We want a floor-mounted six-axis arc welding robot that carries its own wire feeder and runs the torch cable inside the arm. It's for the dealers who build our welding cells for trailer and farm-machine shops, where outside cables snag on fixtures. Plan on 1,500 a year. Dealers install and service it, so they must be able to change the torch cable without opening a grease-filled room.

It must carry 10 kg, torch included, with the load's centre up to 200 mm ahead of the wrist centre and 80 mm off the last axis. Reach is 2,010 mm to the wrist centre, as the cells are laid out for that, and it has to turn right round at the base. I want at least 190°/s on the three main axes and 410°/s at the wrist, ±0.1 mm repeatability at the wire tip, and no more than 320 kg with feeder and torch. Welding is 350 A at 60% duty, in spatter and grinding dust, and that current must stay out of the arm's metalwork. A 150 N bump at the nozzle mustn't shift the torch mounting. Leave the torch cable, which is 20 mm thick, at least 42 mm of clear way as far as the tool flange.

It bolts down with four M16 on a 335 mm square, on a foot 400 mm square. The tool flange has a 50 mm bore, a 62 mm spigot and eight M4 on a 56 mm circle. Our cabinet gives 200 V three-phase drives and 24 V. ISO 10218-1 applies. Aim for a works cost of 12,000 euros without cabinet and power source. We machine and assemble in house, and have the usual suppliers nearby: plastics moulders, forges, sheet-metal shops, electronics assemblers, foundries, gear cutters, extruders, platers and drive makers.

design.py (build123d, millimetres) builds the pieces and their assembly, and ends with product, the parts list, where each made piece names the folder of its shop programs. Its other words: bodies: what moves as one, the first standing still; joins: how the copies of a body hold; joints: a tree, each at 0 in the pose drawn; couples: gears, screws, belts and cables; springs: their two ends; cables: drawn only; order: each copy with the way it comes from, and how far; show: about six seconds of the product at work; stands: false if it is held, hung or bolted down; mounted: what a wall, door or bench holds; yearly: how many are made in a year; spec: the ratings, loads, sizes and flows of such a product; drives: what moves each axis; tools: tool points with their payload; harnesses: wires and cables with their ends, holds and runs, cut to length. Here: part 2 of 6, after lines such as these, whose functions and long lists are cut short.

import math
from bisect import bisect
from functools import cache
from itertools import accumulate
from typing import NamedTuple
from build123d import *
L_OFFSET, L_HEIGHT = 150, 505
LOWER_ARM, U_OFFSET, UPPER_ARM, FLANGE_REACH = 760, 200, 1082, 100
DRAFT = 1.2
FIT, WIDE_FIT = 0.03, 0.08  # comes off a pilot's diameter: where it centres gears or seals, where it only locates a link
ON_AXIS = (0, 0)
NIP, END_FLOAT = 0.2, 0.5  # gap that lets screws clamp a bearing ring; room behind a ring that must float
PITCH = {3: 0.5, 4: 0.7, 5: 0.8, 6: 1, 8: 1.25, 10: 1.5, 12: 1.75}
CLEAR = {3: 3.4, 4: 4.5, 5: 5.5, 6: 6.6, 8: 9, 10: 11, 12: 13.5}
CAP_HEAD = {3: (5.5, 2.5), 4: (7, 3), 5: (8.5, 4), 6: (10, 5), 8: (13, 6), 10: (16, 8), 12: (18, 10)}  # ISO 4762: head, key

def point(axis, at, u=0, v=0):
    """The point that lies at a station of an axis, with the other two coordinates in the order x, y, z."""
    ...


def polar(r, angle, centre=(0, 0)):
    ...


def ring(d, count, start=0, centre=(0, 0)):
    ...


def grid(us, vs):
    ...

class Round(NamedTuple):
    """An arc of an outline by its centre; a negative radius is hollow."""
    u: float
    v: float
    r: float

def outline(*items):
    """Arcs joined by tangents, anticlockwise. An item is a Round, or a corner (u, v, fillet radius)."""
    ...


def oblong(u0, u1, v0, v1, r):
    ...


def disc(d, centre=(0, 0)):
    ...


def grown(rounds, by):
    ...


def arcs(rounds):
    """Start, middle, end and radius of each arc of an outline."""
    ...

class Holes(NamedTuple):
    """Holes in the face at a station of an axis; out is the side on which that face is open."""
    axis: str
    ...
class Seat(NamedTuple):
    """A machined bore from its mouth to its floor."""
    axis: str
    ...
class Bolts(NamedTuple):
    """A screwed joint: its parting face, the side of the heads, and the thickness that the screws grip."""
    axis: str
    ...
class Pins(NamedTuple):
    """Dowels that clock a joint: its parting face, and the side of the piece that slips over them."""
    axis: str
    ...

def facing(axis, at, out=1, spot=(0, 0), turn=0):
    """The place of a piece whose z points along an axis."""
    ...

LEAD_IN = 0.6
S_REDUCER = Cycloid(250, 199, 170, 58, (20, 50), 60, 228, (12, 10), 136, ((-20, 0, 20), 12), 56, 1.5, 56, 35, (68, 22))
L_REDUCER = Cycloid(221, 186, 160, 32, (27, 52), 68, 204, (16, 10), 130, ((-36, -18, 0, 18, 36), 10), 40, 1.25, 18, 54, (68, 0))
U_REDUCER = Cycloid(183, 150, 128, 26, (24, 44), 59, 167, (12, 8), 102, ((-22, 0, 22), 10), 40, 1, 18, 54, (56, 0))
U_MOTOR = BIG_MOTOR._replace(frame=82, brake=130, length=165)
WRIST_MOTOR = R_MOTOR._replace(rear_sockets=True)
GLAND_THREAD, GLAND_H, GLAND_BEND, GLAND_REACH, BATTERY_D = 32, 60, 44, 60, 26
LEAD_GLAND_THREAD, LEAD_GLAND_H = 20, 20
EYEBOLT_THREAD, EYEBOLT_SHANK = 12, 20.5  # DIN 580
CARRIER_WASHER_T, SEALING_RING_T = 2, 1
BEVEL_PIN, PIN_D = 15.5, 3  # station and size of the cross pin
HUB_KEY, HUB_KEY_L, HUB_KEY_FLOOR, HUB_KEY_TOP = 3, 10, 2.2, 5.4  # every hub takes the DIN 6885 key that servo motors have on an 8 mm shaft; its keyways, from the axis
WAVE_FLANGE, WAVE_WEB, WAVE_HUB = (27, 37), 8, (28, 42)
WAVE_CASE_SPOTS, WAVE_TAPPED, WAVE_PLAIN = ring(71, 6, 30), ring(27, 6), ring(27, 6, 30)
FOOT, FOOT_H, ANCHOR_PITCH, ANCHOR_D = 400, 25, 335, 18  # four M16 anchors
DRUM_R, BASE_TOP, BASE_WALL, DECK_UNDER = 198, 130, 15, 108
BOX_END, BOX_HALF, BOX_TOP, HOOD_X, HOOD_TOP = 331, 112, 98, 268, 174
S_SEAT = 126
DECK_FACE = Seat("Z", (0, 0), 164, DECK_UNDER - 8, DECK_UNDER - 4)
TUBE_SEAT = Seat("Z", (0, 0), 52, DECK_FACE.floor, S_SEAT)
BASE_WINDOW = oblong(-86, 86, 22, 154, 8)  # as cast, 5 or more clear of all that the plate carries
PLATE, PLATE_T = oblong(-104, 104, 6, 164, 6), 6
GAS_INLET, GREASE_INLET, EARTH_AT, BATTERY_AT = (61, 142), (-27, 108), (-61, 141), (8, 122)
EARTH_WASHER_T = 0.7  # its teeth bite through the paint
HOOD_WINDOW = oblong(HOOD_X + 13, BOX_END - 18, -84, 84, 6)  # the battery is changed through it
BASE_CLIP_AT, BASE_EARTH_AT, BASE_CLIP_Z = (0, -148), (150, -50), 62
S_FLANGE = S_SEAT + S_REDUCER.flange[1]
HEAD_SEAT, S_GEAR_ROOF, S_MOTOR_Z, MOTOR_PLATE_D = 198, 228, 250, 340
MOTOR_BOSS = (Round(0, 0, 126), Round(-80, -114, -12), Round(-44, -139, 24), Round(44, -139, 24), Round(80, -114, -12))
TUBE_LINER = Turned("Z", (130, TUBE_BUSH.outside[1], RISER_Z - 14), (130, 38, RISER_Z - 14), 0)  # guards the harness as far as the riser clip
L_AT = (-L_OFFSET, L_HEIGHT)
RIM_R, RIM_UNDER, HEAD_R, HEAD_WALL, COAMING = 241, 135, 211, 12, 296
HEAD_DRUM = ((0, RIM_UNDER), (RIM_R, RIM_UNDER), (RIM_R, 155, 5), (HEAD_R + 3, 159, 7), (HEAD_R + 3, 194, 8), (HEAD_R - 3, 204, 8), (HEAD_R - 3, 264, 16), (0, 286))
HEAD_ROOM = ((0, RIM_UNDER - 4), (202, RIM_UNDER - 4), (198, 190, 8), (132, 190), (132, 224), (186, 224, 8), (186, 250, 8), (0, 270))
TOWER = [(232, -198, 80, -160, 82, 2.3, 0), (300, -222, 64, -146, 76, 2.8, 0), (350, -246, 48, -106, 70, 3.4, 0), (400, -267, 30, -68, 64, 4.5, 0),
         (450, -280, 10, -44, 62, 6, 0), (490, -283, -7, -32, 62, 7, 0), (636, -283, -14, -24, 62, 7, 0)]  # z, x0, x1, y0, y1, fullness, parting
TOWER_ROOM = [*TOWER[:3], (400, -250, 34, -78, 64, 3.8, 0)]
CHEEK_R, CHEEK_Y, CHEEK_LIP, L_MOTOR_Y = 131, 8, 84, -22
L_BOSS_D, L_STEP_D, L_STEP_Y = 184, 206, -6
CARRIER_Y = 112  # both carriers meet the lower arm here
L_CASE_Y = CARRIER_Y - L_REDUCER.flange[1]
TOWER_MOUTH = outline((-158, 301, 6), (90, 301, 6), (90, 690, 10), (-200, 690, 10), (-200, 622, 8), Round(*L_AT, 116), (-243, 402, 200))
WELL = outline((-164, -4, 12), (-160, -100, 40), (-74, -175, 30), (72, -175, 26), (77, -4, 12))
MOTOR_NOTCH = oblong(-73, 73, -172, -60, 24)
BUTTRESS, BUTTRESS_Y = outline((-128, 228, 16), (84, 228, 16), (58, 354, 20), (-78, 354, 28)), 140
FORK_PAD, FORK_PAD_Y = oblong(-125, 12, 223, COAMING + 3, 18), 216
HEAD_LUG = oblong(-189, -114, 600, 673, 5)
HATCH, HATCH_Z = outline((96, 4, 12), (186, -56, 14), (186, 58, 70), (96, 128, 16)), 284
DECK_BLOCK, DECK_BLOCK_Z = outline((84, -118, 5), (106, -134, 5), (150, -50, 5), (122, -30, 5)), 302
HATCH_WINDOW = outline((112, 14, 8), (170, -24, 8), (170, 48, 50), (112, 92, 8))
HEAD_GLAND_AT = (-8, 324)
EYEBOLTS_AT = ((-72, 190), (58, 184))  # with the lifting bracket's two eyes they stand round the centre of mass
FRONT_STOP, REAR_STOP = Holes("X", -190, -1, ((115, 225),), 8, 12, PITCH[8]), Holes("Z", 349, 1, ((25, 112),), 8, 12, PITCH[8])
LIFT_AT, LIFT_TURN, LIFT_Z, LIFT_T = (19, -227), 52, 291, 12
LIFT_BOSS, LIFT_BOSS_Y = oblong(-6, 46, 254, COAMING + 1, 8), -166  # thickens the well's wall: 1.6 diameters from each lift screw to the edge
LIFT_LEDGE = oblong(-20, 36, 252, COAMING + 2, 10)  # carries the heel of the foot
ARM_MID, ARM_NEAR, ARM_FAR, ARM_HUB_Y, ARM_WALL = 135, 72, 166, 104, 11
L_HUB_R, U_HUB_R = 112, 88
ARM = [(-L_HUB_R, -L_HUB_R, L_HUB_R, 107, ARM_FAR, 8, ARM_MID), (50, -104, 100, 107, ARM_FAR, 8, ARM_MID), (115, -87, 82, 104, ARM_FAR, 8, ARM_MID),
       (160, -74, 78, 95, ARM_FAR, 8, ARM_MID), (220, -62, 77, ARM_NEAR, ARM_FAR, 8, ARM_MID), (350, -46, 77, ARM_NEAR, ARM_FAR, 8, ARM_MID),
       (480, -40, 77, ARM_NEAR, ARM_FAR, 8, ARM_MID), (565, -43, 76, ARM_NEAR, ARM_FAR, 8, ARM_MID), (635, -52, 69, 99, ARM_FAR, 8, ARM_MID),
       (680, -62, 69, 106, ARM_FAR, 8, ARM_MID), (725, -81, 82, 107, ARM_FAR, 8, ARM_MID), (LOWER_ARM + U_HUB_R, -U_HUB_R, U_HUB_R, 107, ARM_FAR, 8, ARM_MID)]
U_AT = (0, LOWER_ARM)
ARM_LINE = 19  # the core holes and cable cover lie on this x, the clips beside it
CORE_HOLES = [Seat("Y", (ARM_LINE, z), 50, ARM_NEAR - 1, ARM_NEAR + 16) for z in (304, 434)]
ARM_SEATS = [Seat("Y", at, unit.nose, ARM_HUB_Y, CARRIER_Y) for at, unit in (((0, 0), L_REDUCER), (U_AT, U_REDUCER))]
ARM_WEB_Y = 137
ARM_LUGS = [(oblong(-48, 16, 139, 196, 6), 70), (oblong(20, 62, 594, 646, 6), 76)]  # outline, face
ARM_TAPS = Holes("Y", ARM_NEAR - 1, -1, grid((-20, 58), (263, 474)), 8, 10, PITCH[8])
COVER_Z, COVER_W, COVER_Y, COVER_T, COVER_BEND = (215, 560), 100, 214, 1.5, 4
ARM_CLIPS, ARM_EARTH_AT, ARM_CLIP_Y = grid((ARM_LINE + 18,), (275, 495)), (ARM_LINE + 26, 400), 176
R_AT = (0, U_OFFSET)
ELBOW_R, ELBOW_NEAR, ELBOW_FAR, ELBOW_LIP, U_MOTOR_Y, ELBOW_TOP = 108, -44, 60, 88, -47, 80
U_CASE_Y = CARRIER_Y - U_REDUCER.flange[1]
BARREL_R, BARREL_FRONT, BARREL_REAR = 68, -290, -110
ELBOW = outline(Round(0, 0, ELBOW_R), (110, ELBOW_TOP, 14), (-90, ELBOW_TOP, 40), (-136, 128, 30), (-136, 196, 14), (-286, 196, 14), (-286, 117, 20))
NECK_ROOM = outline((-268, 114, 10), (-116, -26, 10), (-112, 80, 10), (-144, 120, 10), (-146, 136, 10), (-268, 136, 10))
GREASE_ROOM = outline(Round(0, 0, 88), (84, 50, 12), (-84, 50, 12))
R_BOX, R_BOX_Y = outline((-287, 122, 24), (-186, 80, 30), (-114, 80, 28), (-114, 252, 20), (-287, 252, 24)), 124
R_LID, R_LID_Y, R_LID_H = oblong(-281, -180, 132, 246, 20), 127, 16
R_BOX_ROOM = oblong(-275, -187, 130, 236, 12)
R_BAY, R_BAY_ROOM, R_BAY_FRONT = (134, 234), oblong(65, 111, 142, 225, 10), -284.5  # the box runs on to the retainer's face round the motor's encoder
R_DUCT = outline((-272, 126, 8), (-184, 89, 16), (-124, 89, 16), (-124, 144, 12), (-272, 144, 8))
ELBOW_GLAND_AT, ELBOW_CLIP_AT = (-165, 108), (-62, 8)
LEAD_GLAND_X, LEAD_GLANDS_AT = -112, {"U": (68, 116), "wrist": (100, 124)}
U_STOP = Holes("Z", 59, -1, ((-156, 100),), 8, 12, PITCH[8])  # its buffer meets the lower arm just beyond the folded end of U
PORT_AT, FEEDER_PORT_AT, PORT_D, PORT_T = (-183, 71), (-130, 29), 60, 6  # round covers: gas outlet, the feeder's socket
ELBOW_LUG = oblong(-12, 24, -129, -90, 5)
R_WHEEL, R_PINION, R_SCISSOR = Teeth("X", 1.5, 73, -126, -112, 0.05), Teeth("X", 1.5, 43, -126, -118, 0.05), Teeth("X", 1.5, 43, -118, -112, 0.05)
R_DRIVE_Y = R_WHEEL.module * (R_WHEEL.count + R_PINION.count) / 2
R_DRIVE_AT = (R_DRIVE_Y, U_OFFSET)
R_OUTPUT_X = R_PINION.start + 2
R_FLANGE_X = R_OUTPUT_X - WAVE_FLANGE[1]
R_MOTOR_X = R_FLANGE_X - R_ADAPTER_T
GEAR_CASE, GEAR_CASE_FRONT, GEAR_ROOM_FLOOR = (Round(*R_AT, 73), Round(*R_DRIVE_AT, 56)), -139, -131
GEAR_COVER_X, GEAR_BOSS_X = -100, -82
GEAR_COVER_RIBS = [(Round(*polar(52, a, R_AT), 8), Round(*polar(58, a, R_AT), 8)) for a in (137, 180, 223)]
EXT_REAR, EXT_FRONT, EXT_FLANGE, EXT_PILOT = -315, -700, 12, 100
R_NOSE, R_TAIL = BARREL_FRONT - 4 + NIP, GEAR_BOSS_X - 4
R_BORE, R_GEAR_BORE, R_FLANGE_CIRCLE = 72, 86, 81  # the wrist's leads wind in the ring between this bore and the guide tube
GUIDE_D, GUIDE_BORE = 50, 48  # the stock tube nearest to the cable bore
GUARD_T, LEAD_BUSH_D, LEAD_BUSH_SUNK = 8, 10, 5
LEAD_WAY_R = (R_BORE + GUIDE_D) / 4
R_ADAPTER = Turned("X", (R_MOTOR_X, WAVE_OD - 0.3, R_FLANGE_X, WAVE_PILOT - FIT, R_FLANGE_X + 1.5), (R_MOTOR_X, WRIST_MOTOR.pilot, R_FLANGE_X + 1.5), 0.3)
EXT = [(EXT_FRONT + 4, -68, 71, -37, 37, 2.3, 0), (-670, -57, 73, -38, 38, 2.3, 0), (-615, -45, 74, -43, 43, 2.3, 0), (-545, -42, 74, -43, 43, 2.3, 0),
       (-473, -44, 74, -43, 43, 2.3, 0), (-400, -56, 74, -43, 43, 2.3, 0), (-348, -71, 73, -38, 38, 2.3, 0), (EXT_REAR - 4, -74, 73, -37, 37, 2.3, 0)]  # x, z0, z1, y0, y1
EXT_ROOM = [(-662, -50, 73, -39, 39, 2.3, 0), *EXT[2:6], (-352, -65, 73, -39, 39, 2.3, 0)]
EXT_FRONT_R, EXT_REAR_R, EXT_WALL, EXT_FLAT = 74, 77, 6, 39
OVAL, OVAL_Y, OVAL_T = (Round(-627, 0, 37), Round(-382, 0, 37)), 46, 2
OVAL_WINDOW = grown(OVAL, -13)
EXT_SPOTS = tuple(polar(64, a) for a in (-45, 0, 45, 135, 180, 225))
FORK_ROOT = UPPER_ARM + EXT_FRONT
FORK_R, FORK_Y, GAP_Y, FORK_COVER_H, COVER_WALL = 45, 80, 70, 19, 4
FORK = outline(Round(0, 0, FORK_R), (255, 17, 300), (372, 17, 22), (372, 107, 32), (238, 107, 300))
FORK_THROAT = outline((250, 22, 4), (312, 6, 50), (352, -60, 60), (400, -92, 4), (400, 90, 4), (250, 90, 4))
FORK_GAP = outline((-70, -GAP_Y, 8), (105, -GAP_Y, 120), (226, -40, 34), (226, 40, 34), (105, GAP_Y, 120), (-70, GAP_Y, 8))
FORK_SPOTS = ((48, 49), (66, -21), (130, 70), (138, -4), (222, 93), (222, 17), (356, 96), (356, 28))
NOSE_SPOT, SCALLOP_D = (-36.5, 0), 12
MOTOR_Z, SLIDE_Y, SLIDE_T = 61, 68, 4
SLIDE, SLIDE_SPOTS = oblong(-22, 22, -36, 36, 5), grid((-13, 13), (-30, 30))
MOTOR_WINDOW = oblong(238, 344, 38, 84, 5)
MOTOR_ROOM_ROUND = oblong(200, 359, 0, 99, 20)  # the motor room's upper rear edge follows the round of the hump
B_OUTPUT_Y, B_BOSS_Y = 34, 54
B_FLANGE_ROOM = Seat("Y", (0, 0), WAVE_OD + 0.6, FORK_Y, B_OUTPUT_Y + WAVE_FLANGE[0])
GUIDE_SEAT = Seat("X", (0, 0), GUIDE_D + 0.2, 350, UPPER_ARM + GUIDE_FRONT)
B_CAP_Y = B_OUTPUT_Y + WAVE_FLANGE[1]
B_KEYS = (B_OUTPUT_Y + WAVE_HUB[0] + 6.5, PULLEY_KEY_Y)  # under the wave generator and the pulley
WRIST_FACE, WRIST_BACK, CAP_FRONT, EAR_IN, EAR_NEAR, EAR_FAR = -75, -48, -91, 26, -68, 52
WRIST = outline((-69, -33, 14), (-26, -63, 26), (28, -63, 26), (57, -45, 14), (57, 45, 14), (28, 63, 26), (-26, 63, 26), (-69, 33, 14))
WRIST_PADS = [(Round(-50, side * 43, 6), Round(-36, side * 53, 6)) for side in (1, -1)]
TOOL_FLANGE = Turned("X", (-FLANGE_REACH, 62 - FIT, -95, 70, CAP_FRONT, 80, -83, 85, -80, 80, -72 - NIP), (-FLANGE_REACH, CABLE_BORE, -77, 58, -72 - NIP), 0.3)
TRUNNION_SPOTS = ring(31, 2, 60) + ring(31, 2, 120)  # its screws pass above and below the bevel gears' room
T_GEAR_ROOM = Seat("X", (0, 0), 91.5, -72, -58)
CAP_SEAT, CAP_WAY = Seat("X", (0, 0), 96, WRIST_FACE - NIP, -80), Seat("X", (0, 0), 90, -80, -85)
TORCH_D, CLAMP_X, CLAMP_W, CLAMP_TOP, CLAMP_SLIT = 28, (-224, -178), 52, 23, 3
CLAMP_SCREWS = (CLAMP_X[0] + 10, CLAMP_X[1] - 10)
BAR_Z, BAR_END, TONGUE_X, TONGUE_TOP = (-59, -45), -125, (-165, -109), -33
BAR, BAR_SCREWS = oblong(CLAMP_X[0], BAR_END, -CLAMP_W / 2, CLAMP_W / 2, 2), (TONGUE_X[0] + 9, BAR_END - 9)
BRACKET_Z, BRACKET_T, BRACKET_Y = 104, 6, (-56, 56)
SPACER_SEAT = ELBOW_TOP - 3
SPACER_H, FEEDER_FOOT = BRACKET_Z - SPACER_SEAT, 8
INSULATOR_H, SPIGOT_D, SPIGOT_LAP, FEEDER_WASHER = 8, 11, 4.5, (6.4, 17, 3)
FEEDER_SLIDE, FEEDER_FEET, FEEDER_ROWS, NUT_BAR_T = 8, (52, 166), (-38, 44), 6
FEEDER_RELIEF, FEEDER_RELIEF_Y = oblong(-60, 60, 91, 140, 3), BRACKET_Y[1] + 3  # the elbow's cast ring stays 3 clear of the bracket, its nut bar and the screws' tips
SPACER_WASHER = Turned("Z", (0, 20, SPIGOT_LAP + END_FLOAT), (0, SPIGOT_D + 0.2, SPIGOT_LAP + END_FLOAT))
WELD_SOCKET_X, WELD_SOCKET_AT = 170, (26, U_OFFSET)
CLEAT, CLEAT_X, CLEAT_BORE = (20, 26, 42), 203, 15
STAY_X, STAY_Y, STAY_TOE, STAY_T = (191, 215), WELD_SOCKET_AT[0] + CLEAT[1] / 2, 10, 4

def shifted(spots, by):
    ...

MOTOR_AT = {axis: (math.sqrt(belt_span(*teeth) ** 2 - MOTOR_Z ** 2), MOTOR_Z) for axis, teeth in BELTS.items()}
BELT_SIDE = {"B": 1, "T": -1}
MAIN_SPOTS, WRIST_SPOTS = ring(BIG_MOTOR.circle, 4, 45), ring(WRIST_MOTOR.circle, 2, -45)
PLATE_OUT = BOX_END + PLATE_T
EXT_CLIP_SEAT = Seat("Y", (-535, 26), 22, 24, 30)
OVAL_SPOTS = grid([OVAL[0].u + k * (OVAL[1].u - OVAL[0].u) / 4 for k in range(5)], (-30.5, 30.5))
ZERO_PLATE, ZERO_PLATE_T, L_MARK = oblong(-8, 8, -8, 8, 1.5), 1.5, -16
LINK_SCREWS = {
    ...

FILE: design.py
    "lower arm": {
        "L carrier screw": Bolts("Y", CARRIER_Y, 1, L_REDUCER.carrier_spots, 10, ARM_WEB_Y + CARRIER_WASHER_T - CARRIER_Y, 45),
        "U carrier screw": Bolts("Y", CARRIER_Y, 1, shifted(U_REDUCER.carrier_spots, U_AT), 10, ARM_WEB_Y + CARRIER_WASHER_T - CARRIER_Y, 45),
        "Cable cover screw": Bolts("Y", COVER_Y, 1, grid((ARM_LINE - 33, ARM_LINE + 33), (320, 455)), 5, COVER_T, 12),
        "Arm clip screw": Bolts("Y", ARM_CLIP_Y, 1, ARM_CLIPS, 5, 2, 12),
        "Arm earth screw": Bolts("Y", ARM_CLIP_Y, 1, (ARM_EARTH_AT,), 6, EARTH_WASHER_T, 12),
        "L mark screw": Bolts("Y", ARM_LUGS[0][1], -1, ((L_MARK, 178),), 4, ZERO_PLATE_T, 8),
        "U mark screw": Bolts("Y", ARM_LUGS[1][1], -1, ((46, 607),), 4, ZERO_PLATE_T, 8)},
    "elbow": {
        "U case screw": Bolts("Y", U_CASE_Y, 1, U_REDUCER.case_spots, 8, 20, 35),
        "U motor screw": Bolts("Y", U_MOTOR_Y, -1, MAIN_SPOTS, 8, U_MOTOR.flange, 30),
        "Port screw": Bolts("Y", U_MOTOR_Y, -1, ring(PORT_D - 12, 3, 60, PORT_AT) + ring(PORT_D - 12, 3, 90, FEEDER_PORT_AT), 4, PORT_T, 12),
        "Lid screw": Bolts("Y", R_LID_Y, 1, tuple(polar(r - 6.5, 225 + 90 * k, (u, v)) for k, (u, v, r) in enumerate(R_LID)), 4, 10, 16),
        "Gear cover screw": Bolts("X", BARREL_REAR, 1, tuple(polar(r, side * a, at) for side in (1, -1) for r, a, at in ((65, 158, R_AT), (65, 116, R_AT), (48, 104, R_DRIVE_AT), (48, 36, R_DRIVE_AT))), 5, 6, 16),
        "Guard screw": Bolts("X", GEAR_BOSS_X, 1, ring(102, 4, 45, R_AT), 3, GUARD_T / 2, 10),
        "Retainer screw": Bolts("X", BARREL_FRONT, -1, ring(129, 8, 22.5, R_AT), 5, 6.5, 16),
        "R unit screw": Bolts("X", R_MOTOR_X, 1, shifted(WAVE_CASE_SPOTS, R_DRIVE_AT), 4, R_FLANGE_X + 10 - R_MOTOR_X, 25),
        "R motor screw": Bolts("X", R_MOTOR_X, -1, shifted(WRIST_SPOTS, R_DRIVE_AT), 4, WRIST_MOTOR.flange, 10),
        "Bracket screw": Bolts("Z", SPACER_SEAT, 1, grid((-8, 86), (-20, 24)), 8, SPACER_H + BRACKET_T, 45),
        "Feeder screw": Bolts("Z", BRACKET_Z, 1, grid(FEEDER_FEET, FEEDER_ROWS), 6, BRACKET_T + INSULATOR_H + FEEDER_FOOT + SPACER_WASHER.outside[-1] + FEEDER_WASHER[2], 40),
        "Stay screw": Bolts("Z", BRACKET_Z + BRACKET_T, 1, grid((STAY_X[0] + 7, STAY_X[1] - 7), (STAY_TOE + 10,)), 5, STAY_T, 10),
        "Cleat screw": Bolts("Y", WELD_SOCKET_AT[0], 1, grid((CLEAT_X,), (U_OFFSET - 14, U_OFFSET + 14)), 5, CLEAT[1] / 2 + STAY_T, 25),
        "Elbow clip screw": Bolts("Z", SPACER_SEAT, 1, (ELBOW_CLIP_AT,), 5, 2, 12),
        "Accessory bolt": Bolts("Y", BRACKET_Y[0] + BRACKET_T, -1, ((142, 76), (194, 78)), 8, BRACKET_T, 16, "ISO4017"),
        "Elbow mark screw": Bolts("Y", -34, -1, ((6, -119),), 4, ZERO_PLATE_T, 8)},
    "upper arm": {
        "R flange screw": Bolts("X", R_NOSE, -1, ring(R_FLANGE_CIRCLE, 8), 5, 15 + NIP, 25),
        "Extension screw": Bolts("X", EXT_REAR, -1, EXT_SPOTS, 6, EXT_FLANGE, 20),
        "Fork screw": Bolts("X", EXT_FRONT, 1, EXT_SPOTS, 6, EXT_FLANGE, 25),
        "Near oval screw": Bolts("Y", -OVAL_Y, -1, OVAL_SPOTS, 4, OVAL_T, 8),
        "Far oval screw": Bolts("Y", OVAL_Y, 1, OVAL_SPOTS, 4, OVAL_T, 8),
        "Lead clip screw": Bolts("Y", EXT_CLIP_SEAT.floor, -1, (EXT_CLIP_SEAT.centre,), 5, 2, 12)},
    "fork": {
        "Near cover screw": Bolts("Y", -FORK_Y, -1, (NOSE_SPOT, *FORK_SPOTS), 4, 13, 20),
        "Far cover screw": Bolts("Y", FORK_Y, 1, FORK_SPOTS, 4, 13, 20),
        "B unit screw": Bolts("Y", B_FLANGE_ROOM.floor, 1, WAVE_CASE_SPOTS, 4, 14, 20),
        **{f"{a} slide screw": Bolts("Y", s * SLIDE_Y, s, shifted(SLIDE_SPOTS, MOTOR_AT[a]), 4, SLIDE_T, 12) for a, s in BELT_SIDE.items()},
        **{f"{a} motor screw": Bolts("Y", s * SLIDE_Y, -s, ring(WRIST_MOTOR.circle, 2, 45 * s, MOTOR_AT[a]), 4, WRIST_MOTOR.flange, 10) for a, s in BELT_SIDE.items()}},
    "wrist": {
        "Ear screw": Bolts("Y", B_OUTPUT_Y, 1, WAVE_PLAIN, 5, WAVE_WEB, 16),
        "Trunnion screw": Bolts("Y", EAR_NEAR, -1, TRUNNION_SPOTS, 3, 10, 16),
        "Cap screw": Bolts("X", WRIST_FACE, -1, ((0, 54), (46, 32), (46, -32), (0, -54), (-51, -31), (-51, 31)), 4, 10, 20)},
    "flange": {
        "T gear screw": Bolts("X", TOOL_FLANGE.outside[-1], 1, ring(70, 6), 4, 6 + NIP, 12),
        "Adapter screw": Bolts("X", -FLANGE_REACH, -1, ring(56, 8), 4, 10, 16),
        "Bar screw": Bolts("Z", BAR_Z[1], -1, grid(BAR_SCREWS, (-16, 16)), 6, BAR_Z[1] - BAR_Z[0], 25),
        "Holder screw": Bolts("Z", BAR_Z[1], -1, grid(CLAMP_SCREWS, (-10, 10)), 5, BAR_Z[1] - BAR_Z[0], 25),
        "Clamp screw": Bolts("Z", -CLAMP_SLIT / 2, 1, grid(CLAMP_SCREWS, (20,)), 5, CLAMP_TOP + CLAMP_SLIT / 2 - 6, 30)},
    "R pinion": {"Pinion screw": Bolts("X", R_OUTPUT_X, 1, WAVE_TAPPED, 5, R_PINION.end - R_OUTPUT_X, 14)},
}
SCREWS = {name: bolts for joints in LINK_SCREWS.values() for name, bolts in joints.items()}

# ---------------------------------------------------------------- dowels, by their link and the piece that they are pressed into
TOOL_PIN = 112.5  # the tool flange's dowel lies between two of its screws
COVER_PINS = Pins("X", BARREL_REAR, 1, ring(130, 2, 80, R_AT), 5, 16)
BAR_PINS, CLAMP_PINS = Pins("Z", BAR_Z[1], -1, grid(BAR_SCREWS, (0,)), 4, 12), Pins("Z", BAR_Z[1], 1, grid(CLAMP_SCREWS, (0,)), 4, 12)


def paired(name, pins):
    """The two pins of a joint without a pilot: the round one serves as the other's pilot."""
    first, second = pins.spots
    return {f"{name} dowel": pins._replace(spots=(first,)), f"{name} diamond pin": pins._replace(spots=(second,), pilot=first)}


LINK_DOWELS = {
    ("base", "Base"): {"S carrier dowel": S_REDUCER.carrier_dowel._replace(at=S_SEAT)},
    ("head", "Motor plate"): {"S case dowel": S_REDUCER.case_dowel._replace(at=S_FLANGE), "Head dowel": Pins("Z", HEAD_SEAT, 1, ((152, 0),), 8, 20, ON_AXIS)},
    ("head", "Turning head"): {"L case dowel": Pins("Y", L_CASE_Y, 1, shifted(L_REDUCER.case_dowel.spots, L_AT), 8, 20, L_AT)},
    ("lower arm", "Lower arm"): {"L carrier dowel": Pins("Y", CARRIER_Y, -1, L_REDUCER.carrier_dowel.spots, 8, 20, ON_AXIS),
                                 "U carrier dowel": Pins("Y", CARRIER_Y, -1, shifted(U_REDUCER.carrier_dowel.spots, U_AT), 8, 20, U_AT)},
    ("elbow", "Elbow housing"): {"U case dowel": Pins("Y", U_CASE_Y, 1, U_REDUCER.case_dowel.spots, 8, 20, ON_AXIS), **paired("Cover", COVER_PINS)},
    ("upper arm", "R shaft"): {"R flange dowel": Pins("X", R_NOSE, -1, (polar(R_FLANGE_CIRCLE / 2, 22.5),), 5, 16, ON_AXIS)},
    ("upper arm", "R flange"): {"Extension dowel": Pins("X", EXT_REAR, -1, ((0, -62),), 6, 16)},
    ("upper arm", "Extension"): {"Fork dowel": Pins("X", EXT_FRONT, -1, ((0, -62),), 6, 16)},
    ("wrist", "Wrist body"): {"Cap dowel": Pins("X", WRIST_FACE, -1, (polar(54, TOOL_PIN),), 4, 12)},
    ("flange", "Torch adapter"): {"Adapter dowel": Pins("X", -FLANGE_REACH, 1, (polar(28, TOOL_PIN),), 4, 12), **paired("Bar", BAR_PINS)},
    ("flange", "Torch bar"): paired("Clamp", CLAMP_PINS),
    ("flange", "Torch clamp"): {"Bush dowel": Pins("X", CLAMP_X[0], -1, ((0, -18.5),), 3, 10)},
}
DOWELS = {name: pins for joints in LINK_DOWELS.values() for name, pins in joints.items()}


def paired_seats(name):
    return [DOWELS[f"{name} {kind}"].pressed() for kind in ("dowel", "diamond pin")]


def zero_holes(axis, at, out, spot, d, through, far_at, far_spot):
    """A reamed hole through one link, and the blind hole in the next that is in line with it at the home position."""
    return Holes(axis, at, out, (spot,), d, through, through=True, reamed=True), Holes(axis, far_at, out, (far_spot,), d, 8, reamed=True)


# A gauge pin in each pair gives the encoder its zero again; the plates are sight marks. T is at zero where the flange's dowel lines up with the cap's
ZERO_HOLES = {"S": zero_holes("Z", 158, 1, (216, -73), 6, 158 - RIM_UNDER, BOX_TOP, (216, -73)),
              "L": zero_holes("Y", CHEEK_Y, -1, (6 - L_OFFSET, L_HEIGHT + 152), 6, 44, ARM_LUGS[0][1], (6, 152)),
              "U": zero_holes("Y", ARM_MID, 1, (-22, LOWER_ARM - 96), 6, 32, ELBOW_LIP, (-22, -96)),
              "R": zero_holes("X", -279, 1, (-24, U_OFFSET + 75), 4, 10, EXT_REAR, (-24, 75)),
              "B": zero_holes("Y", -FORK_Y, -1, (-30, -18), 4, FORK_Y - GAP_Y, EAR_NEAR, (-30, -18))}
U_PIN_WAY = Holes("Y", ARM_FAR + 1, 1, ZERO_HOLES["U"][0].spots, 9, ARM_FAR + 1 - ARM_MID)


def port(axis, at, out, spot, depth, d=10, pitch=1):
    """A fine-threaded hole through a wall, for a grease plug, gland or hose fitting."""
    return Holes(axis, at, out, (spot,), d, depth, pitch, True)


GREASE_PORTS = {"S in": port("Z", DECK_FACE.floor, -1, (68, 0), 22), "S out": port("Z", S_MOTOR_Z, 1, (62, -17), 22), "S vent": port("Z", S_MOTOR_Z, 1, (-62, -17), 22),
                **{name: port("Y", L_MOTOR_Y, -1, polar(76, a, L_AT), 44) for name, a in (("L in", 93), ("L vent", 78))}, "L out": port("Y", ARM_WEB_Y, 1, (0, 0), 25),
                "U in": port("Y", ELBOW_NEAR, -1, (0, -77), 27), "U out": port("Y", ARM_WEB_Y, 1, U_AT, 25),
                **{name: port("X", GEAR_COVER_X + 8, 1, (R_DRIVE_Y, U_OFFSET + z), 18) for name, z in (("R in", -20), ("R out", 20))}}
# A channel in the carrier's seat leads the S grease to the reducer's bore; it rises through the centre gear's open bearings to the outlet.
S_CHANNEL_W, S_CHANNEL_DEPTH = 8, 3
S_CHANNEL = (Round((TUBE_SEAT.d - S_CHANNEL_W) / 2, 0, S_CHANNEL_W / 2), Round(*GREASE_PORTS["S in"].spots[0], S_CHANNEL_W / 2))
B_PORTS = Holes("Y", B_CAP_Y + 4, 1, ring(41, 2, 101), 6, 5.5, PITCH[6], True)  # grease inlet and outlet
T_PORTS = Holes("X", WRIST_BACK, 1, ring(79, 2, 90), 6, WRIST_BACK - T_GEAR_ROOM.floor, PITCH[6], True)  # grease inlet and outlet
HEAD_GLAND, ELBOW_GLAND = port("Y", BUTTRESS_Y, 1, HEAD_GLAND_AT, 16, GLAND_THREAD, 1.5), port("Y", R_LID_Y, 1, ELBOW_GLAND_AT, 13, GLAND_THREAD, 1.5)
GAS_IN, GAS_OUT = port("X", PLATE_OUT, 1, GAS_INLET, PLATE_T), port("Y", U_MOTOR_Y - PORT_T, -1, PORT_AT, PORT_T)
NIPPLE_TAP = port("X", PLATE_OUT, 1, GREASE_INLET, PLATE_T)
FEEDER_TAP = port("Y", U_MOTOR_Y - PORT_T, -1, FEEDER_PORT_AT, PORT_T, 20, 1.5)
LEAD_GLANDS = Holes("X", LEAD_GLAND_X, 1, tuple(LEAD_GLANDS_AT.values()), LEAD_GLAND_THREAD, 14, 1.5, True)
EYEBOLT_TAPS = Holes("Z", LIFT_Z, 1, EYEBOLTS_AT, EYEBOLT_THREAD, 24, PITCH[EYEBOLT_THREAD])
TOP_FACES = [Seat("Z", spot, d, COAMING + 3, LIFT_Z) for spots, d in ((EYEBOLTS_AT, 33), (SCREWS["Pad screw"].spots, 24)) for spot in spots]
STOP_FACES = [Seat(h.axis, h.spots[0], 36, h.at + 5 * h.out, h.at) for h in (FRONT_STOP, REAR_STOP)]
U_STOP_FACE = Seat("Z", U_STOP.spots[0], 32, U_STOP.at - 4, U_STOP.at)
STANDOFF_TAPS = Holes("X", BOX_END, -1, SCREWS["Board screw"].spots, 3, PLATE_T, PITCH[3], True)
RIM_TAPS = Holes("Z", RIM_UNDER, -1, ring(2 * RIM_R - 26, 12), 8, 24, PITCH[8], True)
SPACER_FACES = [Seat("Z", spot, 22, ELBOW_TOP + 1, SPACER_SEAT) for spot in SCREWS["Bracket screw"].spots]
ELBOW_CLIP_FACE = Seat("Z", (ELBOW_CLIP_AT[0] + 7, ELBOW_CLIP_AT[1]), 34, ELBOW_TOP + 3, SPACER_SEAT)
PINION_HOLES = SCREWS["Pinion screw"].clear()
SCISSOR_HOLES = Holes("X", R_SCISSOR.end, 1, WAVE_TAPPED, CAP_HEAD[5][0] + 1, R_SCISSOR.end - R_SCISSOR.start, through=True)  # clear of the screws' heads
GUARD_HOLES = SCREWS["Guard screw"].clear(GUARD_T / 2)._replace(spots=shifted(SCREWS["Guard screw"].spots, (0, -U_OFFSET)))
BRACKET_HOLES = SCREWS["Bracket screw"].clear()
FEEDER_SLOTS = [(Round(x - FEEDER_SLIDE, y, CLEAR[6] / 2), Round(x + FEEDER_SLIDE, y, CLEAR[6] / 2)) for x, y in SCREWS["Feeder screw"].spots]
NUT_BAR_TAPS = SCREWS["Feeder screw"].tapped(NUT_BAR_T)._replace(at=NUT_BAR_T, spots=grid(FEEDER_FEET, (0,)))
STAY_HOLES = [SCREWS["Stay screw"].clear(), SCREWS["Cleat screw"].clear()]
ACCESSORY_HOLES = SCREWS["Accessory bolt"].clear()
R_ADAPTER_HOLES = [Holes("X", R_MOTOR_X, -1, WAVE_CASE_SPOTS, CLEAR[4], R_FLANGE_X - R_MOTOR_X, through=True), SCREWS["R motor screw"].tapped(R_ADAPTER.outside[-1] - R_MOTOR_X)._replace(spots=WRIST_SPOTS)]
RETAINER_HOLES = SCREWS["Retainer screw"].clear(5.5)._replace(spots=shifted(SCREWS["Retainer screw"].spots, (0, -U_OFFSET)))
R_FLANGE_HOLES = [SCREWS["R flange screw"].clear(), SCREWS["Extension screw"].tapped(12), DOWELS["R flange dowel"].slipped(15 + NIP).from_behind(), DOWELS["Extension dowel"].pressed(12)]
FORK_ROOT_TAPS, FORK_ROOT_PIN = SCREWS["Fork screw"]._replace(at=FORK_ROOT).tapped(), DOWELS["Fork dowel"]._replace(at=FORK_ROOT).slipped()
CAP_PIN, GEAR_COVER_PINS = DOWELS["Cap dowel"].slipped(WRIST_FACE - CAP_FRONT), COVER_PINS.slipped(GEAR_COVER_X - BARREL_REAR)
BUSH_PIN = DOWELS["Bush dowel"]
BUSH_SLOT = tuple(Round(CLAMP_X[0] + x, 0, (BUSH_PIN.d + FIT) / 2) for x in (-BUSH_PIN.length / 2 - 0.5, 2))  # its closed end shuts the dowel in
BUSH_SLOT_FLOOR = BUSH_PIN.spots[0][1] + BUSH_PIN.d / 2 + 0.5
B_CAP_HOLES = SCREWS["B unit screw"].clear()._replace(depth=4)
B_KEYWAYS = [tuple(Round(y + end, 0, HUB_KEY / 2) for end in ((HUB_KEY - HUB_KEY_L) / 2, (HUB_KEY_L - HUB_KEY) / 2 + run_out)) for y, run_out in zip(B_KEYS, (0, HUB_KEY))]
T_SHAFT_HOLE = Holes("Y", 4, 1, ((-BEVEL_PIN, 0),), PIN_D, 8, through=True)
CAP_HOLES, TRUNNION_HOLES, T_GEAR_HOLES = SCREWS["Cap screw"].clear(6), SCREWS["Trunnion screw"].clear(4), SCREWS["T gear screw"].clear(6)
LEAD_CLIP_TAP = SCREWS["Lead clip screw"].tapped(OVAL_Y - EXT_CLIP_SEAT.floor).from_behind()
CLAMP_HOLES, GEAR_COVER_HOLES = SCREWS["Clamp screw"].clear(6), SCREWS["Gear cover screw"].clear(4)
ADAPTER_HOLES, ADAPTER_PIN = SCREWS["Adapter screw"].clear(13), DOWELS["Adapter dowel"].pressed()
TONGUE_TAPS = SCREWS["Bar screw"].tapped(TONGUE_TOP - BAR_Z[1])


# ---------------------------------------------------------------- sketches and features
def profile(axis, at, rounds):
    """The sketch of an outline at a station."""
    if len(rounds) == 1:
        return Face(Wire.make_circle(rounds[0].r, Plane(facing(axis, at, 1, rounds[0][:2], 37))))
    spots = [[point(axis, at, *p) for p in arc[:3]] for arc in arcs(rounds)]
    return Face(Wire([e for a, b in zip(spots, spots[1:] + spots[:1]) for e in (Edge.make_three_point_arc(*a), Edge.make_line(a[2], b[0]))]))


def pad(axis, rounds, start, end, taper=0, edge=0):
    """An outline extruded from start to end, narrowing by its draft, with a radius round the end."""
    way = point(axis, math.copysign(1, end - start))
    with BuildPart() as block:
        extrude(profile(axis, start, rounds), abs(end - start), way)
        if taper:
            draft([f for f in block.faces() if abs(f.normal_at().dot(way)) < 0.5], Plane(point(axis, start), z_dir=way), taper)
        if edge:
            fillet(block.faces().sort_by(Axis((0, 0, 0), way))[-1].edges(), edge)
    return block.part


def pillow(rounds, near, far, edge=0):
    """A side outline drawn both ways from the parting y = 0."""
    return pad("Y", rounds, 0, near, DRAFT, edge) + pad("Y", rounds, 0, far, DRAFT, edge)


def spun(axis, corners, centre=(0, 0)):
    """A body of revolution through corners (radius, station), with a fillet radius where a third number stands."""
    spots = [point(axis, c[1], *polar(c[0], 53, centre)) for c in corners]
    half = Face(Wire.make_polygon(spots))
    for spot, corner in zip(spots, corners):
        if len(corner) > 2:
            half = half.fillet_2d(corner[2], [half.vertices().sort_by_distance(spot)[0]])
    return Solid.revolve(half, 360, Axis(point(axis, 0, *centre), point(axis, 1)))


def half_section(piece):
    """The sketch that a turned piece is revolved from."""
    corners = piece.contour(1) + piece.contour(-1)[::-1]
    return Face(Wire.make_polygon([point(piece.axis, at, r) for r, at in corners]))


def tube(bore_d, d, start, end):
    return spun("Z", ((bore_d / 2, start), (d / 2, start), (d / 2, end), (bore_d / 2, end)))


def drill(*patterns):
    """Cuts hole patterns in the part being built; threads are plain, blind holes end in the drill's point."""
    tools = []
    for h in patterns:
        top = [(h.sink[0] / 2, -0.5), (h.sink[0] / 2, h.sink[1]), (h.d / 2, h.sink[1])] if h.sink else [(h.d / 2, -0.01)]
        tip = [(h.drill / 2, h.depth), (h.drill / 2, h.drilled)] * bool(h.pitch) + [(0, h.drilled + 0.3 * h.drill)]
        corners = [(0, top[0][1]), *top, (h.d / 2, h.depth), *([(0, h.depth)] if h.through else tip)]
        tools += [spun(h.axis, [(r, h.at - h.out * deep) for r, deep in corners], spot) for spot in h.spots]
    add(tools, mode=Mode.SUBTRACT)


def bore(*seats):
    """Cuts plain bores and spot faces in the part being built."""
    for s in seats:
        add(pad(s.axis, disc(s.d, s.centre), s.mouth, s.floor), mode=Mode.SUBTRACT)

def seat(*seats):
    """Cuts H7 seats, each with its lead-in chamfer."""
    for s in seats:
        r, lead = s.d / 2, math.copysign(LEAD_IN, s.floor - s.mouth)
        add(spun(s.axis, ((0, s.mouth), (r + LEAD_IN, s.mouth), (r, s.mouth + lead), (r, s.floor), (0, s.floor)), s.centre), mode=Mode.SUBTRACT)


def centre_hole(piece):
    """The 60 degree cone for the tailstock."""
    end = piece.outside[-1]
    add(spun(piece.axis, ((0, end - 2), (2 * math.tan(math.radians(30)), end), (0, end))), mode=Mode.SUBTRACT)


def half_tooth(module, count, r, backlash):
    """Half the angle that an involute tooth takes up at a radius, in degrees."""
    pitch_r, pressure = module * count / 2, math.radians(20)
    roll = math.acos(min(pitch_r * math.cos(pressure) / r, 1))
    return math.degrees((math.pi * module / 2 - backlash) / (2 * pitch_r) + math.tan(pressure) - pressure - math.tan(roll) + roll)


def cut_teeth(t):
    """Cuts the gaps of a spur gear in the part being built. The first tooth points along the next axis."""
    pitch_r, first = t.module * t.count / 2, 90 * (t.axis == "Y")
    root, top = pitch_r - 1.25 * t.module, pitch_r + 1.1 * t.module
    foot = max(root, pitch_r * math.cos(math.radians(20)))
    edges = []
    for k in range(t.count):
        at = lambda r, side, k=k: point(t.axis, t.start, *polar(r, first + 360 * k / t.count + side * half_tooth(t.module, t.count, r, t.backlash)))
        for side in (-1, 1):
            edges.append(Edge.make_three_point_arc(*(at(r, side) for r in (foot, (foot + top) / 2, top))))
            edges += [Edge.make_line(at(root, side), at(foot, side))] if foot > root else []
        edges += [Edge.make_line(at(top, -1), at(top, 1)), Edge.make_line(at(root, 1), at(root, -1, k + 1))]
    gaps = Face(profile(t.axis, t.start, disc(2 * top + 1)).outer_wire(), [Wire(edges)])
    extrude(gaps, t.end - t.start, point(t.axis, 1), mode=Mode.SUBTRACT)


def blend(part, addition, radius, mode=Mode.ADD):
    """Adds a body to the part being built, or cuts it away, with a fillet where the two meet."""
    before = part.part
    add(addition, mode=mode)
    fillet(new_edges(before, addition, combined=part.part), radius)


SPANS = 16  # of each half of a section


def cross_section(x, y0, y1, z0, z1, n, mid, slope):
    """The outline across X at x: y0 to y1 wide at height mid, z0 to z1 high. n: 2 an ellipse, 3 full, 6 nearly square; (above, below) if they differ. Both halves lean in from mid by slope, the draft."""
    y, half, edges = (y0 + y1) / 2, (y1 - y0) / 2, []
    for high, power in zip((z1 - mid, z0 - mid), n if isinstance(n, tuple) else (n, n)):
        lean = min(slope * abs(high), 0.6 * half)
        turns = [k * math.pi / 400 for k in range(401)]
        rise = [abs(math.sin(t)) ** (2 / power) if 0 < k < 400 else 0 for k, t in enumerate(turns)]
        fine = [Vector(x, y + (half - lean * r) * math.copysign(abs(math.cos(t)) ** (2 / power), math.cos(t)), mid + high * r) for t, r in zip(turns, rise)]
        run = [0, *accumulate((b - a).length for a, b in zip(fine, fine[1:]))]
        spots = [(bisect(run, s := run[-1] * k / SPANS) - 1, s) for k in range(1, SPANS)]
        points = [fine[0], *(fine[i] + (fine[i + 1] - fine[i]) * ((s - run[i]) / (run[i + 1] - run[i])) for i, s in spots), fine[-1]]
        ways = [Vector(0, -lean, way * high).normalized() * (run[-1] / SPANS) for way in (1, -1)]
        curve = Edge.make_spline(points, ways, parameters=list(range(SPANS + 1)), scale=False).geom_adaptor()
        for k in range(0, SPANS, 4):
            edges.append(Edge.make_spline(points[k:k + 5], [Vector(curve.DN(u, 1)) for u in (k, k + 4)], parameters=list(range(5)), scale=False))
    return Wire(edges)


def rounded(s, depth, how):
    """Rows that close the end s over depth: a "dome", a barrel about "y" or "z" (which narrows at its tip, for draft), or "flat" with an edge of that radius."""
    x, y0, y1, z0, z1, n, mid = s
    y, out = (y0 + y1) / 2, []
    for f in (0.12, 0.2, 0.3, 0.4, 0.5, 0.6, 0.7, 0.8, 0.87, 0.93, 0.97, 0.99, 1):
        fy, fz = {"dome": (f, f), "y": (1, f), "z": (f, 1 - (1 - f) ** 4 * 1.3), "flat": (1, 1)}[how]
        edge = abs(depth) * (1 - f) * (how == "flat")
        out.append((x + depth * (1 - math.sqrt(1 - f * f)), y + (y0 - y) * fy + edge, y + (y1 - y) * fy - edge, mid + (z0 - mid) * fz + edge, mid + (z1 - mid) * fz - edge, n, mid))
    return out


def even(rows):
    """Rows at even steps, on curves that pass through the given ones and never overshoot them: a loft through uneven sections bulges."""
    flat = [(*r[:5], *(r[5] if isinstance(r[5], tuple) else (r[5], r[5])), r[6]) for r in rows]
    steps = [math.hypot(b[0] - a[0], max(abs(v - u) for u, v in zip(a[1:5], b[1:5]))) for a, b in zip(flat, flat[1:])]
    rates = [[(v - u) / h for u, v in zip(a, b)] for a, b, h in zip(flat, flat[1:], steps)]
    slopes = [rates[0], *([2 * p * q / (p + q) if p * q > 0 else 0 for p, q in zip(a, b)] for a, b in zip(rates, rates[1:])), rates[-1]]
    out, count = [], min(max(round(sum(steps) / 15), 20), 40)
    for i in range(count):
        s, k = i * sum(steps) / (count - 1), 0
        while k < len(steps) - 1 and s > steps[k]:
            s, k = s - steps[k], k + 1
        t, h = s / steps[k], steps[k]
        r = [(1 + 2 * t) * (1 - t) ** 2 * a + t * (1 - t) ** 2 * h * p + t * t * (3 - 2 * t) * b + t * t * (t - 1) * h * q for a, b, p, q in zip(flat[k], flat[k + 1], slopes[k], slopes[k + 1])]
        out.append((*r[:5], (r[5], r[6]), r[7]))
    return out


def laid(rows, wall, start, end, past):
    rows = [(*r[:5], r[5] if len(r) > 5 else 2.5, r[6] if len(r) > 6 else (r[3] + r[4]) / 2) for r in rows]
    if wall:
        slope = lambda k, i: (rows[min(k + 1, len(rows) - 1)][i] - rows[max(k - 1, 0)][i]) / (rows[min(k + 1, len(rows) - 1)][0] - rows[max(k - 1, 0)][0])
        rows = [(r[0], *(r[i] + wall * math.hypot(1, slope(k, i)) * (1 if i % 2 else -1) for i in range(1, 5)), *r[5:]) for k, r in enumerate(rows)]
    for way, how in ((1, start), (-1, end)):
        first, rest = (rows[0], rows[1:]) if way > 0 else (rows[-1], rows[-2::-1])
        first = (first[0] + way * (wall if how else -past * bool(wall)), *first[1:])
        rows = ((rounded(first, way * max(how[0] - wall, 1), how[1]) if how else [first]) + rest)[::way]
    return even(rows)


def body(rows, wall=0.0, start=None, end=None, past=1.0, draft=1.5, at=Plane.XY):
    """A smooth solid along X through rows (x, y0, y1, z0, z1, n, mid); n and mid may be left off.
    start, end: (depth, "dome", "y", "z" or "flat") closes that end inside the first or last x, round or with an edge radius, and the next row lies further in than depth; None cuts it square and leaves it open.
    With wall: the room inside, which runs past an open end. at: where X, Y and Z lie."""
    rows = laid(rows, wall, start, end, past)
    near = [(rows[max(k - 1, 0)], rows[min(k + 1, len(rows) - 1)]) for k in range(len(rows))]
    steep = [min(math.hypot(1, max(abs(b[1] - a[1]), abs(b[2] - a[2])) / (b[0] - a[0])), 4) for a, b in near]
    return Solid.make_loft([at * cross_section(*r, math.tan(math.radians(draft)) * s) for r, s in zip(rows, steep)])


# ---------------------------------------------------------------- castings: outer bodies and cored rooms
UPRIGHT = Plane((0, 0, 0), (0, 0, 1), (0, 1, 0))  # rows run along z
LENGTHWISE = Plane.XZ  # rows run along x


@cache
def base_skin(stock=0):
    with BuildPart() as skin:
        add(spun("Z", ((0, 5), (DRUM_R, 5), (DRUM_R - 3, BASE_TOP - 2, 5), (0, BASE_TOP - 2))))
        add(pad("Z", oblong(100, BOX_END - 1, -BOX_HALF, BOX_HALF, 10), 0, BOX_TOP, DRAFT, 5))
        add(pad("Z", oblong(HOOD_X - 3, BOX_END - 1, -BOX_HALF, BOX_HALF, 10), 0, HOOD_TOP, DRAFT, 5))
        add(pad("Z", oblong(-FOOT / 2, FOOT / 2, -FOOT / 2, FOOT / 2, 22), 0, FOOT_H, DRAFT, 3))
        add(pad("Z", disc(196), BASE_TOP - 6, BASE_TOP + stock, 5))
        add(pad("X", PLATE, BOX_END - 8, BOX_END + stock))
    return skin.part


@cache
def base_room(stock=0):
    with BuildPart() as room:
        add(spun("Z", ((0, -4), (DRUM_R - BASE_WALL, -4), (DRUM_R - BASE_WALL - 3, DECK_UNDER, 10), (0, DECK_UNDER))))
        add(pad("Z", oblong(100, BOX_END - 14, 12 - BOX_HALF, BOX_HALF - 12, 10), -4, BOX_TOP - 12, DRAFT, 5))
        add(pad("Z", oblong(HOOD_X + 9, BOX_END - 14, 12 - BOX_HALF, BOX_HALF - 12, 10), -4, HOOD_TOP - 12, DRAFT, 5))
        add(pad("X", BASE_WINDOW, BOX_END - 25, BOX_END + 4))
        add(pad("Z", HOOD_WINDOW, HOOD_TOP - 20, HOOD_TOP + 4))
        for turn in (60, 120, 180, 240, 300):  # ribs under the deck
            add(pad("Y", outline((86, 100, 5), (190, 30, 5), (190, 120, 5), (86, 120, 5)), -6, 6).rotate(Axis.Z, turn), mode=Mode.SUBTRACT)
        add(pad("Z", disc(DECK_FACE.d - 2), DECK_UNDER + 1, DECK_FACE.floor - stock, 5), mode=Mode.SUBTRACT)
        add([pad("Z", disc(26, at), DECK_UNDER + 1, BASE_CLIP_Z - stock, 3) for at in (BASE_CLIP_AT, BASE_EARTH_AT)], mode=Mode.SUBTRACT)
        add(pad("Z", disc(TUBE_SEAT.d - 6), 90, BASE_TOP + 4))
    return room.part


@cache
def motor_plate_skin(stock=0):
    with BuildPart() as skin:
        add(pad("Z", disc(MOTOR_PLATE_D - WIDE_FIT + 2 * stock), S_FLANGE - stock, HEAD_SEAT + stock, DRAFT * bool(stock)))
        add(pad("Z", MOTOR_BOSS, HEAD_SEAT - 2, S_MOTOR_Z + stock, DRAFT))
    return skin.part


@cache
def head_skin(stock=0):
    with BuildPart() as skin:
        add(spun("Z", HEAD_DRUM))
        blend(skin, body(TOWER, end=(CHEEK_R, "z"), at=UPRIGHT), 10)
        add(pad("Z", disc(2 * HEAD_R - 7), 230, COAMING + 5) & pad("Y", oblong(-230, 92, 220, COAMING + 1, 12), 0, -HEAD_R, DRAFT))
        add(pillow(FORK_PAD, -FORK_PAD_Y - stock, FORK_PAD_Y + stock))
        add(pad("Y", LIFT_LEDGE, 0, -FORK_PAD_Y - stock, DRAFT))
        add(pad("Y", BUTTRESS, 0, BUTTRESS_Y - 3, DRAFT, 10))
        add(pad("Y", disc(GLAND_THREAD + 16, HEAD_GLAND_AT), BUTTRESS_Y - 14, BUTTRESS_Y + stock, 5))
        add(pad("Y", oblong(-195, -120, 203, 247, 8), 0, 136, DRAFT, 4))  # carries the front stop pad
        add(pad("Z", HATCH, 250, HATCH_Z))
        add(pad("Z", DECK_BLOCK, 250, DECK_BLOCK_Z, DRAFT, 3))
        add(pad("Y", oblong(EYEBOLTS_AT[1][0] - 25, EYEBOLTS_AT[1][0] + 25, 236, COAMING + 3, 10), 0, 204, DRAFT, 4))  # carries the rear eyebolt
        add(pad("Y", disc(2 * CHEEK_R - 6, L_AT), 20, CHEEK_LIP + stock, DRAFT))
        add(pad("Y", HEAD_LUG, 0, 52, DRAFT, 3))
    return skin.part


@cache
def head_room(stock=0):
    with BuildPart() as room:
        add(spun("Z", HEAD_ROOM))
        add(pad("Z", MOTOR_NOTCH, 180, 245))
        add(pad("Z", WELL, 236, 312))
        add(pad("Y", grown(LIFT_BOSS, 1), -180, LIFT_BOSS_Y, 3), mode=Mode.SUBTRACT)
        add(pad("Z", disc(TUBE_LINER.outside[1] + 10), 240, TUBE_LINER.outside[-1] + 4, 0, 2))
        add(pad("Z", HATCH_WINDOW, 240, HATCH_Z + 8))
        add(pad("Y", grown(BUTTRESS, -13), -8, BUTTRESS_Y - 15))
        add(pillow(TOWER_MOUTH, -180, CHEEK_Y))
        add(body(TOWER_ROOM, HEAD_WALL, end=(22, "flat"), at=UPRIGHT))
        add(pad("Y", disc(L_BOSS_D, L_AT), CHEEK_Y + 1, L_MOTOR_Y - stock, 5), mode=Mode.SUBTRACT)  # motor boss
        add(pad("Y", disc(L_STEP_D, L_AT), CHEEK_Y + 1, L_STEP_Y, 15, 3), mode=Mode.SUBTRACT)  # step round its foot
        add(pad("X", outline((-78, 256, 4), (75, 256, 4), (62, 411, 4), (-62, 411, 10)), -117, -103), mode=Mode.SUBTRACT)  # rib
        add(pad("Y", oblong(-152, -108, 396, 409, 4), CHEEK_Y + 1, -58), mode=Mode.SUBTRACT)
        add(spun("Y", ((0, L_MOTOR_Y - 10), (26, L_MOTOR_Y - 10), (26, 20), (85, 20, 5), (85, 64), (106, 64), (106, CHEEK_LIP + 4), (0, CHEEK_LIP + 4)), L_AT))  # gear room
    return room.part


@cache
def arm_skin(stock=0):
    with BuildPart() as skin:
        add(body(ARM, start=(L_HUB_R, "z"), end=(U_HUB_R, "z"), at=UPRIGHT))
        bosses = [pad("Y", disc(s.d + 26, s.centre), ARM_MID - 12, ARM_HUB_Y - stock, 3) for s in ARM_SEATS]
        bosses += [pad("Y", lug, 118, y - stock, DRAFT) for lug, y in ARM_LUGS]
        bosses += [pad("Y", disc(62, s.centre), ARM_NEAR + 6, s.mouth - stock, 10) for s in CORE_HOLES]
        bosses += [pad("Y", disc(19, spot), ARM_NEAR + 8, ARM_TAPS.at - stock, 10) for spot in ARM_TAPS.spots]
        bosses += [pad("Y", disc(20, spot), ARM_FAR - 6, COVER_Y + stock, 3) for spot in SCREWS["Cable cover screw"].spots]
        bosses += [pad("Y", disc(22, spot), ARM_FAR - 6, ARM_CLIP_Y + stock, 5) for spot in (*ARM_CLIPS, ARM_EARTH_AT)]
        add(bosses)
    return skin.part


@cache
def arm_room():
    with BuildPart() as room:
        add(body(ARM[2:10], ARM_WALL, start=(20, "flat"), end=(20, "flat"), at=UPRIGHT))
        add([pad("Y", disc(22, spot), ARM_NEAR + 5, ARM_NEAR + 20) for spot in ARM_TAPS.spots], mode=Mode.SUBTRACT)
        add([pad("Y", disc(s.d - 6, s.centre), ARM_NEAR + 25, ARM_NEAR - 5) for s in CORE_HOLES])
    return room.part


@cache
def elbow_skin(stock=0):
    with BuildPart() as skin:
        add(spun("X", ((0, BARREL_FRONT - 40), (BARREL_R + 0.5, BARREL_FRONT - 40), (BARREL_R - 2, BARREL_REAR - 2), (0, BARREL_REAR - 2)), R_AT))
        blend(skin, pillow(ELBOW, ELBOW_NEAR, ELBOW_FAR, 10), 18)
        add(pillow(oblong(BARREL_FRONT + 1.5, 150, -150, 300, 5), -80, 80), mode=Mode.INTERSECT)
        add(spun("X", ((0, BARREL_FRONT - stock), (71, BARREL_FRONT - stock), (71, -280, 6), (BARREL_R - 2, -268), (0, -268)), R_AT))
        add(pad("Y", R_BOX, 0, R_BOX_Y, DRAFT, 8))
        add(pad("X", oblong(30, R_BOX_Y - 5, *R_BAY, 14), BARREL_FRONT + 16, BARREL_FRONT - stock))
        add(pad("X", GEAR_CASE, GEAR_CASE_FRONT, BARREL_REAR + stock))
        add(spun("X", ((0, -176), (34, -176), (49, -170, 5), (49, -130), (0, -130)), R_DRIVE_AT))  # wall round the strain wave unit
        add(pad("Y", oblong(-130, LEAD_GLAND_X, 100, 150, 2), 0, R_BOX_Y - 7))  # seat of the lead glands
        add(pad("Y", oblong(U_STOP.spots[0][0] - 21, U_STOP.spots[0][0] + 21, U_STOP.at - 4, 92, 5), 0, R_BOX_Y - 6, DRAFT))  # carries the U buffer
        add(pad("Y", disc(2 * ELBOW_R - 6), 0, ELBOW_LIP + stock, DRAFT) - pad("Y", oblong(-120, 120, ELBOW_TOP - 4, 140, 3), -1, 44) - pad("Y", FEEDER_RELIEF, 0, FEEDER_RELIEF_Y))
        add(pad("Y", oblong(-68, 68, -68, 68, 22), ELBOW_NEAR + 6, U_MOTOR_Y - stock, 5))
        add([pad("Y", disc(PORT_D + 4, at), -10, U_MOTOR_Y - stock, DRAFT) for at in (PORT_AT, FEEDER_PORT_AT)])
        add(pad("Y", R_LID, R_BOX_Y - 10, R_LID_Y + stock, DRAFT))
        add(pad("Y", disc(GLAND_THREAD + 16, ELBOW_GLAND_AT), R_BOX_Y - 8, R_LID_Y + stock, 5))
        add(pillow(ELBOW_LUG, -36, 30))
        for x in (-227, -154):  # accessory bosses
            add(pillow(outline((x - 16, U_OFFSET + 40, 3), (x + 16, U_OFFSET + 40, 3), (x + 8, U_OFFSET + 81, 4), (x - 8, U_OFFSET + 81, 4)), -32, 32, 2))
        add(pillow(oblong(-289, -279, U_OFFSET + 40, U_OFFSET + 83, 3), -46, 20))
        add(pad("Y", oblong(-286, -272, U_OFFSET - 34, U_OFFSET + 46, 5), -40, -75, 3, 2))  # zero mark pad
        add(pad("Y", (Round(-165, U_OFFSET - 28, 18), Round(-165, U_OFFSET + 22, 18)), -40, -71, 4, 3))  # axis name pad
    return skin.part


@cache
def elbow_rooms():
    """Cable room, U gear room, R barrel and R drive."""
    with BuildPart() as cables:
        add(pillow(NECK_ROOM, ELBOW_NEAR + 9, ELBOW_FAR - 9, 5))
        add(pad("Y", R_DUCT, 30, R_BOX_Y - 9, 0, 5))
        add(pad("Y", R_BOX_ROOM, R_BOX_Y - 8, 58, 0, 5))
        add(pad("X", R_BAY_ROOM, R_BAY_FRONT + 20, R_BAY_FRONT, 0, 3))
        add(pad("Y", grown(R_LID, -12), 100, R_LID_Y + 4))
        add([pad("Y", disc(PORT_D - 28, at), -20, U_MOTOR_Y - 4) for at in (PORT_AT, FEEDER_PORT_AT)])
    with BuildPart() as gears:
        add(pillow(GREASE_ROOM, -20, 36, 8))
        add(spun("Y", ((0, U_MOTOR_Y - 4), (26, U_MOTOR_Y - 4), (26, 30), (68, 30, 4), (68, 72), (88, 72), (88, ELBOW_LIP + 4), (0, ELBOW_LIP + 4))))
    barrel = pad("X", disc(100, R_AT), BARREL_FRONT - 4, BARREL_REAR + 4)
    drive = spun("X", ((0, -194), (27, -194), (27, R_MOTOR_X + 3), (36, R_MOTOR_X + 3), (36, BARREL_REAR + 4), (0, BARREL_REAR + 4)), R_DRIVE_AT)
    return cables.part, gears.part, barrel, drive


@cache
def gear_cover_skin(stock=0):
    with BuildPart() as skin:
        add(pad("X", grown(GEAR_CASE, -1), BARREL_REAR, GEAR_COVER_X, 3, 3))
        add(pad("X", disc(114, R_AT), GEAR_COVER_X - 1, GEAR_BOSS_X + stock, 3))
        add([pad("X", rib, GEAR_COVER_X - 1, GEAR_BOSS_X - 2, 4, 2) for rib in GEAR_COVER_RIBS])
        add(pad("X", (Round(*R_AT, 34), Round(*R_DRIVE_AT, 34)), GEAR_COVER_X - 1, GEAR_COVER_X + 8, 10, 4))
    return skin.part


@cache
def extension_skin(stock=0):
    front, rear = EXT_FRONT + EXT_FLANGE, EXT_REAR - EXT_FLANGE
    with BuildPart() as skin:
        add(body(EXT, at=LENGTHWISE))
        add(pillow(grown(OVAL, 2), -OVAL_Y - stock, OVAL_Y + stock))
        add(spun("X", ((0, EXT_FRONT - stock * 2.5), (EXT_FRONT_R, EXT_FRONT - stock * 2.5), (EXT_FRONT_R, front + 1), (34, front + 16), (0, front + 16))))
        add(spun("X", ((0, EXT_REAR + stock), (EXT_REAR_R, EXT_REAR + stock), (EXT_REAR_R, rear - 1), (34, rear - 9), (0, rear - 9))))
        add(pad("Y", oblong(rear, EXT_REAR + stock, 50, 83, 0.2), 20, -34))  # zero lug
    return skin.part


@cache
def extension_room():
    with BuildPart() as room:
        add(body(EXT_ROOM, EXT_WALL, start=(14, "flat"), end=(14, "flat"), at=LENGTHWISE))
        add([pad("Y", OVAL, side * 33, side * OVAL_Y) for side in (1, -1)], mode=Mode.SUBTRACT)  # rails for the cover screws
        add(pad("X", disc(60), EXT_FRONT - 9, EXT_REAR + 4))
        for z, start, end in ((-LEAD_WAY_R, -375, EXT_REAR + 4), (LEAD_WAY_R, EXT_FRONT - 9, -640)):  # ways for the wrist's leads, beside the guide tube
            add(pad("X", (Round(0, 0, 20), Round(0, z, 11)), start, end))
        add(pad("Y", OVAL_WINDOW, -OVAL_Y - 4, OVAL_Y + 4))
        x = EXT_CLIP_SEAT.centre[0]
        add(pad("Y", oblong(x - 9, x + 9, 16, 60, 2), EXT_CLIP_SEAT.floor, OVAL_Y - 3), mode=Mode.SUBTRACT)  # boss for the lead clip
    return room.part


@cache
def fork_skin(stock=0):
    cone = spun("X", ((0, 240), (62, 240), (EXT_FRONT_R, FORK_ROOT - 14), (EXT_FRONT_R, FORK_ROOT + stock), (0, FORK_ROOT + stock)))
    with BuildPart() as skin:
        add(pillow(FORK, -FORK_Y - stock, FORK_Y + stock))
        blend(skin, pad("Z", FORK_GAP, -70, 125), 3, Mode.SUBTRACT)
        add(cone & pillow(FORK_THROAT, -FORK_Y, FORK_Y))
        add(pad("Y", disc(2 * FORK_R - 4), GAP_Y + 5, B_BOSS_Y, 0, 2))
        for side in (1, -1):  # the arms are channels under their covers
            add(pad("Y", outline((148, 10, 9), (212, 26, 9), (212, 82, 9), (148, 66, 9)), side * (FORK_Y + 4), side * 66, 3, 3), mode=Mode.SUBTRACT)
    return skin.part


@cache
def fork_room():
    with BuildPart() as room:
        add(pad("Y", MOTOR_WINDOW, -FORK_Y - 4, FORK_Y + 4))
        add(pad("X", oblong(-60, 60, 25, 98, 8), 234, 358) & pad("Y", MOTOR_ROOM_ROUND, -FORK_Y, FORK_Y))
        add(pad("X", disc(GUIDE_D + 14), 220, GUIDE_SEAT.mouth), mode=Mode.SUBTRACT)  # this wall and the guide tube shut the motors off from the arc
        add(pad("X", disc(GUIDE_BORE), 200, FORK_ROOT))
        add(pad("X", disc(EXT_PILOT - 14), GUIDE_SEAT.mouth, FORK_ROOT + 4))
    return room.part


@cache
def wrist_skin():
    with BuildPart() as skin:
        add(pad("X", WRIST, WRIST_FACE, WRIST_BACK, DRAFT, 4))
        add([pad("X", boss, WRIST_FACE, WRIST_BACK - 5, DRAFT, 2) for boss in WRIST_PADS])
        for r, inner, outer in ((39, EAR_IN, EAR_FAR), (24, -EAR_IN, EAR_NEAR)):
            ear = pad("Y", outline((-60, -r - 2, 1), Round(0, 0, r), (-60, r + 2, 1)), outer, inner - math.copysign(2, inner))
            add(ear & pad("X", oblong(*sorted((inner, 2 * outer)), -60, 60, 5), -62, 45, DRAFT))
    return skin.part


@cache
def wrist_cap_skin():
    return pad("X", WRIST, CAP_SEAT.mouth, CAP_FRONT, 4, 5)
